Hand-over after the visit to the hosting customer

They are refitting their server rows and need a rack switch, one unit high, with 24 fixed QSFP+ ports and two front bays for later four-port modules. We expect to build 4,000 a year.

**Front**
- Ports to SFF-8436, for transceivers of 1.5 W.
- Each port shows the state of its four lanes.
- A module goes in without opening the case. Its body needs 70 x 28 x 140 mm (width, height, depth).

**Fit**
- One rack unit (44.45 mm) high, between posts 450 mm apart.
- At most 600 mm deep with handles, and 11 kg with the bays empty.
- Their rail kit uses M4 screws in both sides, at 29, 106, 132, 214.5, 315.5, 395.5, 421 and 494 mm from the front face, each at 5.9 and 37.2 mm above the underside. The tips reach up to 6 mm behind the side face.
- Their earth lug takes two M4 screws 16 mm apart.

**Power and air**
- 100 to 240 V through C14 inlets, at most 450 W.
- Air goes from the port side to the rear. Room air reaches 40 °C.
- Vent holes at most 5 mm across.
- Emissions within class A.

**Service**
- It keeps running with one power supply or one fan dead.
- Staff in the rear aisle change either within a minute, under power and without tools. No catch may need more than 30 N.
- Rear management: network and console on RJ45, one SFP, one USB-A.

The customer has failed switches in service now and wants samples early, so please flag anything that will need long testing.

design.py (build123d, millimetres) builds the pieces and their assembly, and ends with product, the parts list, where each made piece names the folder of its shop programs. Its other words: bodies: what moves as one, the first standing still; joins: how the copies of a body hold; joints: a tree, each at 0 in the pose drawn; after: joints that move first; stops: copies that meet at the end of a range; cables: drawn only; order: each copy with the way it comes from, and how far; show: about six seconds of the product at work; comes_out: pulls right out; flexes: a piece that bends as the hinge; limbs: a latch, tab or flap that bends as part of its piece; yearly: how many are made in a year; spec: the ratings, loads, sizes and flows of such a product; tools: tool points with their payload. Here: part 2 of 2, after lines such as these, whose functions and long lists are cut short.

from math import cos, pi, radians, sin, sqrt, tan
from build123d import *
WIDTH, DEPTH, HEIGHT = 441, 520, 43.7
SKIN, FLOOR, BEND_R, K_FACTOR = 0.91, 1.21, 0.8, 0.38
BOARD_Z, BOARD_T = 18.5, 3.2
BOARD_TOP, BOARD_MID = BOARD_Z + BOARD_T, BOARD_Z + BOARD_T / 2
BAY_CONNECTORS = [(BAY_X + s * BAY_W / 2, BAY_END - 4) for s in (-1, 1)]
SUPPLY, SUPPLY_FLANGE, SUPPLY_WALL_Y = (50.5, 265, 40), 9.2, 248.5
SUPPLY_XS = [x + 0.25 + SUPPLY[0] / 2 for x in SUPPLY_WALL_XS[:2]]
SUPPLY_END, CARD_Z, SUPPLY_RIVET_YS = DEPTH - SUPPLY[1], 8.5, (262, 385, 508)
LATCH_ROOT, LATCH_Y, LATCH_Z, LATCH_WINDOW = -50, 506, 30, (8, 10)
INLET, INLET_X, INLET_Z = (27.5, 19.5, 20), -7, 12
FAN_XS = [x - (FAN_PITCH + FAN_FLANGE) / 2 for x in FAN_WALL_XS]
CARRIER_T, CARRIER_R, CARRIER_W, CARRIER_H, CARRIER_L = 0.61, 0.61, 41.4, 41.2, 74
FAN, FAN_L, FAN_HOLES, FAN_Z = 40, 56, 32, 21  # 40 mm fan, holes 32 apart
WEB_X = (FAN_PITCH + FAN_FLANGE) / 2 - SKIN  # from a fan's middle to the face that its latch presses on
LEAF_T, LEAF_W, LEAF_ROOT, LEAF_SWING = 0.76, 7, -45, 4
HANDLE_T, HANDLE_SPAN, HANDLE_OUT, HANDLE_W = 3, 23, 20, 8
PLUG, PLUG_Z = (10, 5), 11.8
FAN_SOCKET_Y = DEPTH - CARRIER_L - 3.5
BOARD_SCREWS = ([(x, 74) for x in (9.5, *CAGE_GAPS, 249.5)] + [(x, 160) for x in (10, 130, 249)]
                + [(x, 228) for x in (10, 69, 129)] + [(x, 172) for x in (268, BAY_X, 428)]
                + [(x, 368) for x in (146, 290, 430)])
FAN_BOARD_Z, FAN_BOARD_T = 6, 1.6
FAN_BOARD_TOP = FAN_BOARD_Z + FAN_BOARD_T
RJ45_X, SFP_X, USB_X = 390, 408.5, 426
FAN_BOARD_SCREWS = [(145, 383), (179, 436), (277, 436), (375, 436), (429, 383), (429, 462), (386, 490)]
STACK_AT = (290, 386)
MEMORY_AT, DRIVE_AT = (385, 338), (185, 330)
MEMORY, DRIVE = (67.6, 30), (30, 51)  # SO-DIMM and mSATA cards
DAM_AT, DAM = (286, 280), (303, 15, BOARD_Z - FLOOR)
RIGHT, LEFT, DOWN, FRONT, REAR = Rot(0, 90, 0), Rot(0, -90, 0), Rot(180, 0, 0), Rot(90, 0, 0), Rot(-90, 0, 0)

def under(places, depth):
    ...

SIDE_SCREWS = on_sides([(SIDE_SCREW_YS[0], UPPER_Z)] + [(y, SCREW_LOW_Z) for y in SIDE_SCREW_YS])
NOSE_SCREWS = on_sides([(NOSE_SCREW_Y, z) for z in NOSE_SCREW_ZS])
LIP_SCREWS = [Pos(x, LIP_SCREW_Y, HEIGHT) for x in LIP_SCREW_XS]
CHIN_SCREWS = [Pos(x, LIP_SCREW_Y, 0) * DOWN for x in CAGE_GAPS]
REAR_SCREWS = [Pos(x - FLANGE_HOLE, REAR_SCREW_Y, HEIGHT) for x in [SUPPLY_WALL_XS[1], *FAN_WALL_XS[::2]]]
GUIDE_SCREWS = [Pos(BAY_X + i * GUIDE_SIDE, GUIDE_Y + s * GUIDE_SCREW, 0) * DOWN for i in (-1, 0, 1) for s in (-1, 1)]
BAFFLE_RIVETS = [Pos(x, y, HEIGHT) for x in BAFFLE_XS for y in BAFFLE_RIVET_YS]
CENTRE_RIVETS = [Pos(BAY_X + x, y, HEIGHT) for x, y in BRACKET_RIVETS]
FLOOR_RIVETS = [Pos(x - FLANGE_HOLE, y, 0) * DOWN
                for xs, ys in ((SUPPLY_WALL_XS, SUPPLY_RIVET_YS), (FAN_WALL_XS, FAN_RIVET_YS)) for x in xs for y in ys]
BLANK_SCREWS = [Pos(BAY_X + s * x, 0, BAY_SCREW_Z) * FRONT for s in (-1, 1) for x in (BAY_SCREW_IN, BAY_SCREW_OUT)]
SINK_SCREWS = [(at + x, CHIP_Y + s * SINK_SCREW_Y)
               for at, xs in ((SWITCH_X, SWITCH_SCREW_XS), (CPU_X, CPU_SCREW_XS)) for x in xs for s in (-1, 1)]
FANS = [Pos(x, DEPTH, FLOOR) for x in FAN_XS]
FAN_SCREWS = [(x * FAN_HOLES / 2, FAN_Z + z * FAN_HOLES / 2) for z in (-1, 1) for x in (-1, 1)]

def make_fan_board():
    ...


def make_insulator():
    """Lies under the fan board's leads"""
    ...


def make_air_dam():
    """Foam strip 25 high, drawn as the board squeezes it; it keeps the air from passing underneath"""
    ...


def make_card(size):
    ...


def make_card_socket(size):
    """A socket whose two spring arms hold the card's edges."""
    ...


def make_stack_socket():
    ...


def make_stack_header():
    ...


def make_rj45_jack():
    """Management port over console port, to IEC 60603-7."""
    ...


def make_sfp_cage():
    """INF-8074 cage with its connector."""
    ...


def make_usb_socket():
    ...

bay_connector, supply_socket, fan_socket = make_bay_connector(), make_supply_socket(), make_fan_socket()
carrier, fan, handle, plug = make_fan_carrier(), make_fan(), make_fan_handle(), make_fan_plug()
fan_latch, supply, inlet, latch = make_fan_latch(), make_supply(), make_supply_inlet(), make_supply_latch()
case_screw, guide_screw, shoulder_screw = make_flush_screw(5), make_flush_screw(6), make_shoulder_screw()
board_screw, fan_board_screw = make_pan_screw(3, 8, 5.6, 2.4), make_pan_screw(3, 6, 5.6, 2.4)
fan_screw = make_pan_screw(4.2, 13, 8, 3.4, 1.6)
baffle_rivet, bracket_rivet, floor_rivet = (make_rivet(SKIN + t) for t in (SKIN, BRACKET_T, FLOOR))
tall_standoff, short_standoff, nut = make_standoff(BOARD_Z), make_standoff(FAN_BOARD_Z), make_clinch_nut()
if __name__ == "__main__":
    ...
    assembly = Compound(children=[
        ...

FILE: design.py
        *[Pos(x, y, BOARD_TOP) * shoulder_screw for x, y in SINK_SCREWS],  # Sink screw
        Pos(*MEMORY_AT, BOARD_TOP) * make_card_socket(MEMORY),  # Memory socket-1
        Pos(*MEMORY_AT, BOARD_TOP) * make_card(MEMORY),  # Memory-1
        Pos(*DRIVE_AT, BOARD_TOP) * make_card_socket(DRIVE),  # Drive socket-1

        Pos(*DRIVE_AT, BOARD_TOP) * make_card(DRIVE),  # Drive-1
        *[Pos(*at, BOARD_TOP) * bay_connector for at in BAY_CONNECTORS],  # Bay connector
        *[Pos(x, SUPPLY_END - 0.5, BOARD_Z) * supply_socket for x in SUPPLY_XS],  # Supply socket
        Pos(*STACK_AT, BOARD_Z) * make_stack_header(),  # Stack header-1
        Pos(*DAM_AT, FLOOR) * make_air_dam(),  # Air dam-1
        Pos(0, 0, FLOOR) * make_insulator(),  # Insulator-1
        Pos(0, 0, FAN_BOARD_Z) * make_fan_board(),  # Fan board-1
        Pos(*STACK_AT, FAN_BOARD_TOP) * make_stack_socket(),  # Stack socket-1
        *[Pos(x, FAN_SOCKET_Y, FAN_BOARD_TOP) * fan_socket for x in FAN_XS],  # Fan socket
        Pos(RJ45_X, DEPTH, FAN_BOARD_TOP) * make_rj45_jack(),  # RJ45 jack-1
        Pos(SFP_X, DEPTH, FAN_BOARD_TOP) * make_sfp_cage(),  # SFP cage-1
        Pos(USB_X, DEPTH, FAN_BOARD_TOP) * make_usb_socket(),  # USB socket-1
        *[at * carrier for at in FANS],  # Fan carrier
        *[at * Pos(0, -CARRIER_T, FAN_Z) * REAR * fan for at in FANS],  # Fan
        *[at * Pos(0, 0, FAN_SCREWS[0][1]) * REAR * handle for at in FANS],  # Fan handle
        *[at * Pos(x, HANDLE_T * (z < FAN_Z), z) * REAR * fan_screw for at in FANS for x, z in FAN_SCREWS],  # Fan screw
        *[at * Pos(0, -CARRIER_L, PLUG_Z - FLOOR) * plug for at in FANS],  # Fan plug
        *[at * fan_latch for at in FANS],  # Fan latch
        *[Pos(x, DEPTH, FLOOR) * supply for x in SUPPLY_XS],  # Supply
        *[Pos(x + INLET_X, DEPTH, FLOOR + INLET_Z) * REAR * inlet for x in SUPPLY_XS],  # Supply inlet
        *[Pos(x - SUPPLY[0] / 2, DEPTH, LATCH_Z) * latch for x in SUPPLY_XS],  # Supply latch
        *[Pos(x, y) * tall_standoff for x, y in BOARD_SCREWS + SINK_SCREWS],  # Tall standoff
        *[Pos(x, y) * short_standoff for x, y in FAN_BOARD_SCREWS],  # Short standoff
        *[at * DOWN * nut for at in under(SIDE_SCREWS, SKIN + FLOOR)],  # Clinch nut
        *[Pos(x, y, BOARD_TOP) * board_screw for x, y in BOARD_SCREWS],  # Board screw
        *[Pos(x, y, FAN_BOARD_TOP) * fan_board_screw for x, y in FAN_BOARD_SCREWS],  # Fan board screw
        *[at * guide_screw for at in GUIDE_SCREWS],  # Guide screw
        *[at * case_screw for at in NOSE_SCREWS + CHIN_SCREWS],  # Nose screw
        *[at * case_screw for at in SIDE_SCREWS + LIP_SCREWS + REAR_SCREWS],  # Cover screw
        *[at * case_screw for at in BLANK_SCREWS],  # Blank screw
        *[at * baffle_rivet for at in BAFFLE_RIVETS],  # Baffle rivet
        *[at * bracket_rivet for at in CENTRE_RIVETS],  # Bracket rivet
        *[at * floor_rivet for at in FLOOR_RIVETS],  # Floor rivet
    ])


def copies(name, count, start=1):
    return [f"{name}-{i}" for i in range(start, start + count)]


def made(name, material, finish, **more):
    return {name: {"folder": name.lower().replace(" ", "_"), "material": material, "finish": finish, **more}}


def bought(name, sold_as, material, finish, grams, **more):
    return {name: {"bought": sold_as, "material": material, "finish": finish, "grams": grams, **more}}


def m3(start, end):
    return [{"male": True, "d": 3, "pitch": 0.5, "from": [0, 0, start], "to": [0, 0, end]}]


def put(names, way=(0, 0, 1), travel=50):
    return {"put": names, "from": list(way), "travel": travel}


def screws_in(name, places):
    """One step for each side that the screws go in from."""
    sides = {}
    for copy, place in zip(copies(name, len(places)), places):
        sides.setdefault(tuple(round(c) for c in place.z_axis.direction), []).append(copy)
    return [put(names, way, 12) for way, names in sides.items()]


def cage_steps(n):
    way = (0, 0, 1 if n % 2 else -1)
    return [put(copies("QSFP connector", 3, 3 * n - 2), way, 10), put([f"Cage floor-{n}"], way, 10),
            put(copies("Cage wall", 2, 2 * n - 1), way, 15), put([f"Cage shell-{n}"], way, 15),
            put([f"Light pipe-{n}"], way, 20)]


def fan_module(n):
    return [f"{name}-{n}" for name in ("Fan carrier", "Fan", "Fan handle", "Fan plug", "Fan latch")] \
        + copies("Fan screw", 4, 4 * n - 3)


def fan_steps(n):
    return [{"group": f"fan module {n}", "steps": [
        put([f"Fan carrier-{n}"]), put([f"Fan latch-{n}"], (1, 0, 0), 10),
        put([f"Fan plug-{n}"], BACK, 15), put([f"Fan-{n}"]), put([f"Fan handle-{n}"], BACK, 10),
        put(copies("Fan screw", 4, 4 * n - 3), BACK, 20)]}, put([f"@fan module {n}"], BACK, FAN_TRAVEL)]

GREY, ZINC, BLACK, GALVANISED = "#7f8189 paint", "zinc steel", "black plastic", "galvanised steel DX51D"
BACK, AHEAD, BELOW = (0, 1, 0), (0, -1, 0), (0, 0, -1)
FAN_TRAVEL, SUPPLY_TRAVEL, LATCH_SWING = 90, 280, 3.6
FAN_NUMBERS, SUPPLY_NUMBERS, CAGE_NUMBERS = range(1, 6), (1, 2), range(1, 9)
STANDOFFS = copies("Tall standoff", len(BOARD_SCREWS + SINK_SCREWS)) + copies("Short standoff", len(FAN_BOARD_SCREWS))
ON_MAIN_BOARD = ["Switch chip-1", "Processor-1", "Memory socket-1", "Drive socket-1"]
UNDER_MAIN_BOARD = ["Stack header-1", *copies("Supply socket", 2)]
ON_FAN_BOARD = ["Stack socket-1", "RJ45 jack-1", "SFP cage-1", "USB socket-1", *copies("Fan socket", 5)]
SUPPLY_NAME = "hot-swap power supply 650 W, 100-240 V to 12 V, with fuse, fan, latch, C14 inlet and round 4 mm vents"
RIVET_NAME = "blind rivet 2.4 x 6, countersunk"
SCREW_NAME = "countersunk screw M3 x {}, 120 degrees, nylon patch"
SINKS = ["Switch heat sink-1", "Processor heat sink-1"]

product = {
    "name": "1U 40GbE QSFP+ switch",
    "yearly": 4000,
    "pieces": {
        **made("Tray", "steel DC01", ZINC),
        **made("Cover", GALVANISED, GREY),
        **made("Port panel", GALVANISED, GREY),  # masked behind the gasket
        **made("End cap", GALVANISED, GREY),
        **made("Bay blank", GALVANISED, GREY),  # its back stays bare
        **made("Centre bracket", "steel DC01", "nickel"),
        **made("Centre guide", GALVANISED, ZINC),
        **made("Side guide", GALVANISED, ZINC),
        **made("Baffle", GALVANISED, ZINC),
        **made("Supply divider", GALVANISED, ZINC),
        **made("Fan divider", GALVANISED, ZINC),
        **made("Main board", "FR4", "green plastic"),  # its data lanes and the processor's buses are not laid
        **made("Fan board", "FR4", "green plastic"),
        **made("Cage shell", "nickel silver", "nickel silver"),  # all three of half-hard strip
        **made("Cage wall", "nickel silver", "nickel silver"),
        **made("Cage floor", "nickel silver", "nickel silver"),
        **made("Light pipe", "PC V0", "clear", set=True),
        **made("Port gasket", "foam", "dark grey foam"),  # nickel-plated conductive foam
        **made("Switch heat sink", "aluminium 6063-T6", "aluminium"),
        **made("Processor heat sink", "aluminium 6063-T6", "aluminium"),
        **made("Sink spring", "stainless steel 304", "stainless steel"),  # hard-drawn spring wire
        **made("Insulator", "PC V0", BLACK),
        **made("Fan carrier", "stainless steel 304", "stainless steel"),  # quarter-hard strip
        **made("Fan latch", "stainless steel 304", "stainless steel", flexible=True),  # half-hard strip
        **made("Fan handle", "PC-ABS V0", "#e08a1e plastic"),
        **bought("QSFP connector", "QSFP+ host connector, 38 contacts, SFF-8436", "LCP", BLACK, 1.5),
        **bought("Switch chip", "Ethernet switch chip 32 x 40G, BGA 45 x 45, 90 W", "copper", "nickel", 28),
        **bought("Processor", "dual-core processor 1.5 GHz, BGA 27 x 27, 15 W", "copper", "nickel", 8),
        **bought("Memory socket", "SO-DIMM socket with spring clips", "LCP", BLACK, 4),
        **bought("Memory", "SO-DIMM memory module 8 GB", "FR4", "green plastic", 9),
        **bought("Drive socket", "mSATA socket with spring clips", "LCP", BLACK, 3),
        **bought("Drive", "mSATA solid-state drive 32 GB", "FR4", "blue plastic", 7),
        **bought("Bay connector", "press-fit backplane connector with guide sockets", "LCP", BLACK, 18),
        **bought("Supply socket", "right-angle card-edge power connector 60 A", "LCP", BLACK, 22),
        **bought("Air dam", "self-adhesive foam strip 15 x 25, flame class HF-1", "foam", "black foam", 4),
        **bought("Stack header", "board stacking header 2 x 20, 2.54 mm", "LCP", BLACK, 3),
        **bought("Stack socket", "board stacking socket 2 x 20, 2.54 mm", "LCP", BLACK, 3),
        **bought("Fan socket", "blind-mate fan socket, 4 contacts", "LCP", BLACK, 2),
        **bought("Fan plug", "blind-mate snap-in fan plug, 4 contacts, float 1", "PA6", BLACK, 1.5),  # drawn rigid
        **bought("RJ45 jack", "shielded stacked RJ45 jack 2 x 1, magnetics in the upper port only", "brass", "nickel", 14),
        **bought("SFP cage", "SFP cage with connector", "brass", "nickel", 7),
        **bought("USB socket", "USB type A socket", "brass", "nickel", 2),
        **bought("Fan", "counter-rotating fan 40 x 56 12 V 15 W 30 CFM 900 Pa", "PBT-GF30", BLACK, 80),
        **bought("Supply", SUPPLY_NAME, "steel", ZINC, 1000),
        **bought("Supply inlet", SUPPLY_NAME, "PA6", BLACK, 8),
        **bought("Supply latch", SUPPLY_NAME, "stainless spring steel 301", "stainless steel", 3, flexible=True),
        "Tall standoff": {"bought": f"STANDOFF M3x{BOARD_Z}"},  # ordered to this length

        "Short standoff": {"bought": f"STANDOFF M3x{FAN_BOARD_Z}"},
        "Clinch nut": {"bought": "CLINCH M3"},
        "Board screw": {"bought": "ISO7045 M3x8"},
        "Fan board screw": {"bought": "ISO7045 M3x6"},
        "Fan screw": {"bought": "TAPPING 4.2x13"},
        **bought("Sink screw", "shoulder screw 4 x 16, M3, nylon patch", "steel", "nickel", 2.8, threads=m3(0, -7)),
        **bought("Guide screw", SCREW_NAME.format(6), "steel", "nickel", 0.4, threads=m3(-0.8, -6)),
        **bought("Nose screw", SCREW_NAME.format(5), "steel", "nickel", 0.3, threads=m3(-0.8, -5)),
        **bought("Cover screw", SCREW_NAME.format(5), "steel", "nickel", 0.3, threads=m3(-0.8, -5)),
        **bought("Blank screw", SCREW_NAME.format(5), "steel", "nickel", 0.3, threads=m3(-0.8, -5)),
        **bought("Baffle rivet", RIVET_NAME, "steel", GREY, 0.2, set=True),
        **bought("Bracket rivet", RIVET_NAME, "steel", GREY, 0.2, set=True),
        **bought("Floor rivet", RIVET_NAME, "steel", ZINC, 0.2, set=True),
    },
    "bodies": {
        "chassis": ["Tray-1"],
        **{f"fan module {n}": fan_module(n) for n in FAN_NUMBERS},
        **{f"supply {n}": [f"Supply-{n}", f"Supply inlet-{n}"] for n in SUPPLY_NUMBERS},
        **{f"latch {n}": [f"Supply latch-{n}"] for n in SUPPLY_NUMBERS},
    },
    "joins": [
        *[[name, "Tray-1", "press"] for name in STANDOFFS + copies("Clinch nut", len(SIDE_SCREWS))],
        *[[name, "Main board-1", "solder"] for name in ON_MAIN_BOARD + UNDER_MAIN_BOARD + copies("QSFP connector", 24)],
        *[[name, "Main board-1", "press"] for name in copies("Cage shell", 8) + copies("Cage wall", 16)
          + copies("Bay connector", 2)],
        *[[name, "Main board-1", "stake"] for name in copies("Light pipe", 8)],
        *[[name, "Fan board-1", "solder"] for name in ON_FAN_BOARD],
        # Each card is swung down into its clips; the order slides it straight in
        ["Memory-1", "Memory socket-1", "snap"], ["Drive-1", "Drive socket-1", "snap"],
        ["Port gasket-1", "Port panel-1", "glue"], ["Air dam-1", "Tray-1", "glue"], ["Insulator-1", "Tray-1", "glue"],
        *[[f"Fan plug-{n}", f"Fan carrier-{n}", "snap"] for n in FAN_NUMBERS],
        *[[f"Fan latch-{n}", f"Fan carrier-{n}", "weld"] for n in FAN_NUMBERS],  # two spot welds
    ],
    "joints": [
        *[{"name": f"fan {n}", "type": "slide", "on": "chassis", "moves": f"fan module {n}",
           "at": [x, DEPTH, FLOOR + FAN_Z], "axis": BACK, "range": [0, FAN_TRAVEL], "comes_out": True,
           "after": {f"fan latch {n}": LEAF_SWING}} for n, x in zip(FAN_NUMBERS, FAN_XS)],
        *[{"name": f"supply {n}", "type": "slide", "on": "chassis", "moves": f"supply {n}",
           "at": [x, DEPTH, HEIGHT / 2], "axis": BACK, "range": [0, SUPPLY_TRAVEL], "comes_out": True,
           "after": {f"latch {n}": LATCH_SWING}} for n, x in zip(SUPPLY_NUMBERS, SUPPLY_XS)],
        *[{"name": f"latch {n}", "type": "hinge", "on": f"supply {n}", "moves": f"latch {n}", "flexes": f"Supply latch-{n}",
           "at": [x - SUPPLY[0] / 2, DEPTH + LATCH_ROOT, LATCH_Z], "axis": BELOW, "range": [0, LATCH_SWING]}
          for n, x in zip(SUPPLY_NUMBERS, SUPPLY_XS)],
    ],
    "limbs": [{"name": f"fan latch {n}", "of": f"Fan latch-{n}",
               "box": [[FAN / 2, LEAF_ROOT, 0], [WEB_X + 4, 16, CARRIER_H]],
               "at": [x + (CARRIER_W + LEAF_T) / 2, DEPTH + LEAF_ROOT, FLOOR + FAN_Z], "axis": [0, 0, 1],
               "range": [0, LEAF_SWING]} for n, x in zip(FAN_NUMBERS, FAN_XS)],
    "stops": [
        *[{"joint": f"fan {n}", "at": 0, "between": [f"Fan carrier-{n}", "Tray-1"]} for n in FAN_NUMBERS],
        *[{"joint": f"supply {n}", "at": 0, "between": [f"Supply-{n}", f"Supply divider-{n}"]} for n in SUPPLY_NUMBERS],
    ],
    "cables": [{"d": 1.2, "finish": f"{colour} plastic", "through": [
        [f"fan module {n}", [x + dx, DEPTH - CARRIER_T - FAN_L, FLOOR + 1.6], AHEAD],
        [f"fan module {n}", [x + dx, DEPTH - CARRIER_L + 5, PLUG_Z], AHEAD]]}
        for n, x in zip(FAN_NUMBERS, FAN_XS) for dx, colour in ((-3, "red"), (-1, "black"), (1, "blue"), (3, "yellow"))],
    "order": [
        put(["Tray-1"]), put(STANDOFFS, BELOW, 25), *screws_in("Clinch nut", [at * DOWN for at in SIDE_SCREWS]),
        put(copies("Supply divider", 3) + copies("Fan divider", 5)), *screws_in("Floor rivet", FLOOR_RIVETS),
        put(["Centre guide-1", *copies("Side guide", 2)]), *screws_in("Guide screw", GUIDE_SCREWS),
        put(["Insulator-1", "Air dam-1"]),
        {"group": "fan board", "steps": [put(["Fan board-1"]), put(ON_FAN_BOARD)]},
        {"put": ["@fan board"], "path": [[0, -5, 0], [0, 0, 50]]}, put(copies("Fan board screw", len(FAN_BOARD_SCREWS))),
        {"group": "main board", "steps": [
            put(["Main board-1"]), put(ON_MAIN_BOARD + copies("Bay connector", 2)), put(UNDER_MAIN_BOARD, BELOW),
            *[step for n in CAGE_NUMBERS for step in cage_steps(n)], put(["Memory-1", "Drive-1"], BACK, 45)]},
        put(["@main board"]), put(copies("Board screw", len(BOARD_SCREWS))),
        put(SINKS), put(copies("Sink spring", len(SINK_SCREWS))), put(copies("Sink screw", len(SINK_SCREWS))),
        {"group": "port panel", "steps": [put(["Port panel-1"]), put(["Port gasket-1"], BACK, 30)]},
        put(["@port panel"], AHEAD, 30), put(["End cap-1"], AHEAD, 30),
        *screws_in("Nose screw", NOSE_SCREWS + CHIN_SCREWS),
        {"group": "cover", "steps": [
            put(["Cover-1"]), put(["Centre bracket-1", *copies("Baffle", 3)], BELOW),
            put(copies("Baffle rivet", 9) + copies("Bracket rivet", 3), travel=10)]},
        put(["@cover"]), *screws_in("Cover screw", SIDE_SCREWS + LIP_SCREWS + REAR_SCREWS),
        put(copies("Bay blank", 2), AHEAD, 30), *screws_in("Blank screw", BLANK_SCREWS),
        *[step for n in FAN_NUMBERS for step in fan_steps(n)],
        # A unit's latch is pressed aside by its ramp on the way in
        *[put([f"Supply-{n}", f"Supply inlet-{n}", f"Supply latch-{n}"], BACK, SUPPLY_TRAVEL) for n in SUPPLY_NUMBERS],
    ],
    "show": [
        {"light": True, "seconds": 1},
        {"move": {"fan latch 3": LEAF_SWING, "latch 2": LATCH_SWING}, "seconds": 1},
        {"move": {"fan 3": FAN_TRAVEL, "supply 2": 160}, "seconds": 1.5},
        {"move": {"fan 3": 0, "supply 2": 0}, "seconds": 1.5},
        {"move": {"fan latch 3": 0, "latch 2": 0}, "seconds": 1},
    ],
    "spec": {
        "size": [WIDTH, None, HEIGHT], "grams": 9700, "volts": 230, "watts": 365,
        "mates": [["Cage shell-1", "QSFP cage"], ["Cage floor-1", "QSFP cage"],
                  ["RJ45 jack-1", "RJ45 jack"], ["SFP cage-1", "SFP cage"],
                  ["Supply inlet-1", "C14"], ["Fan-1", "fan 40"], ["Fan carrier-1", "fan 40 seat"]],
        "swap": {"pull": BACK, "grip": "Fan handle-3", "release": "fan latch 3", "tools": False},
        "air": {"in": AHEAD, "watts": 365, "rise": 15},
    },
}
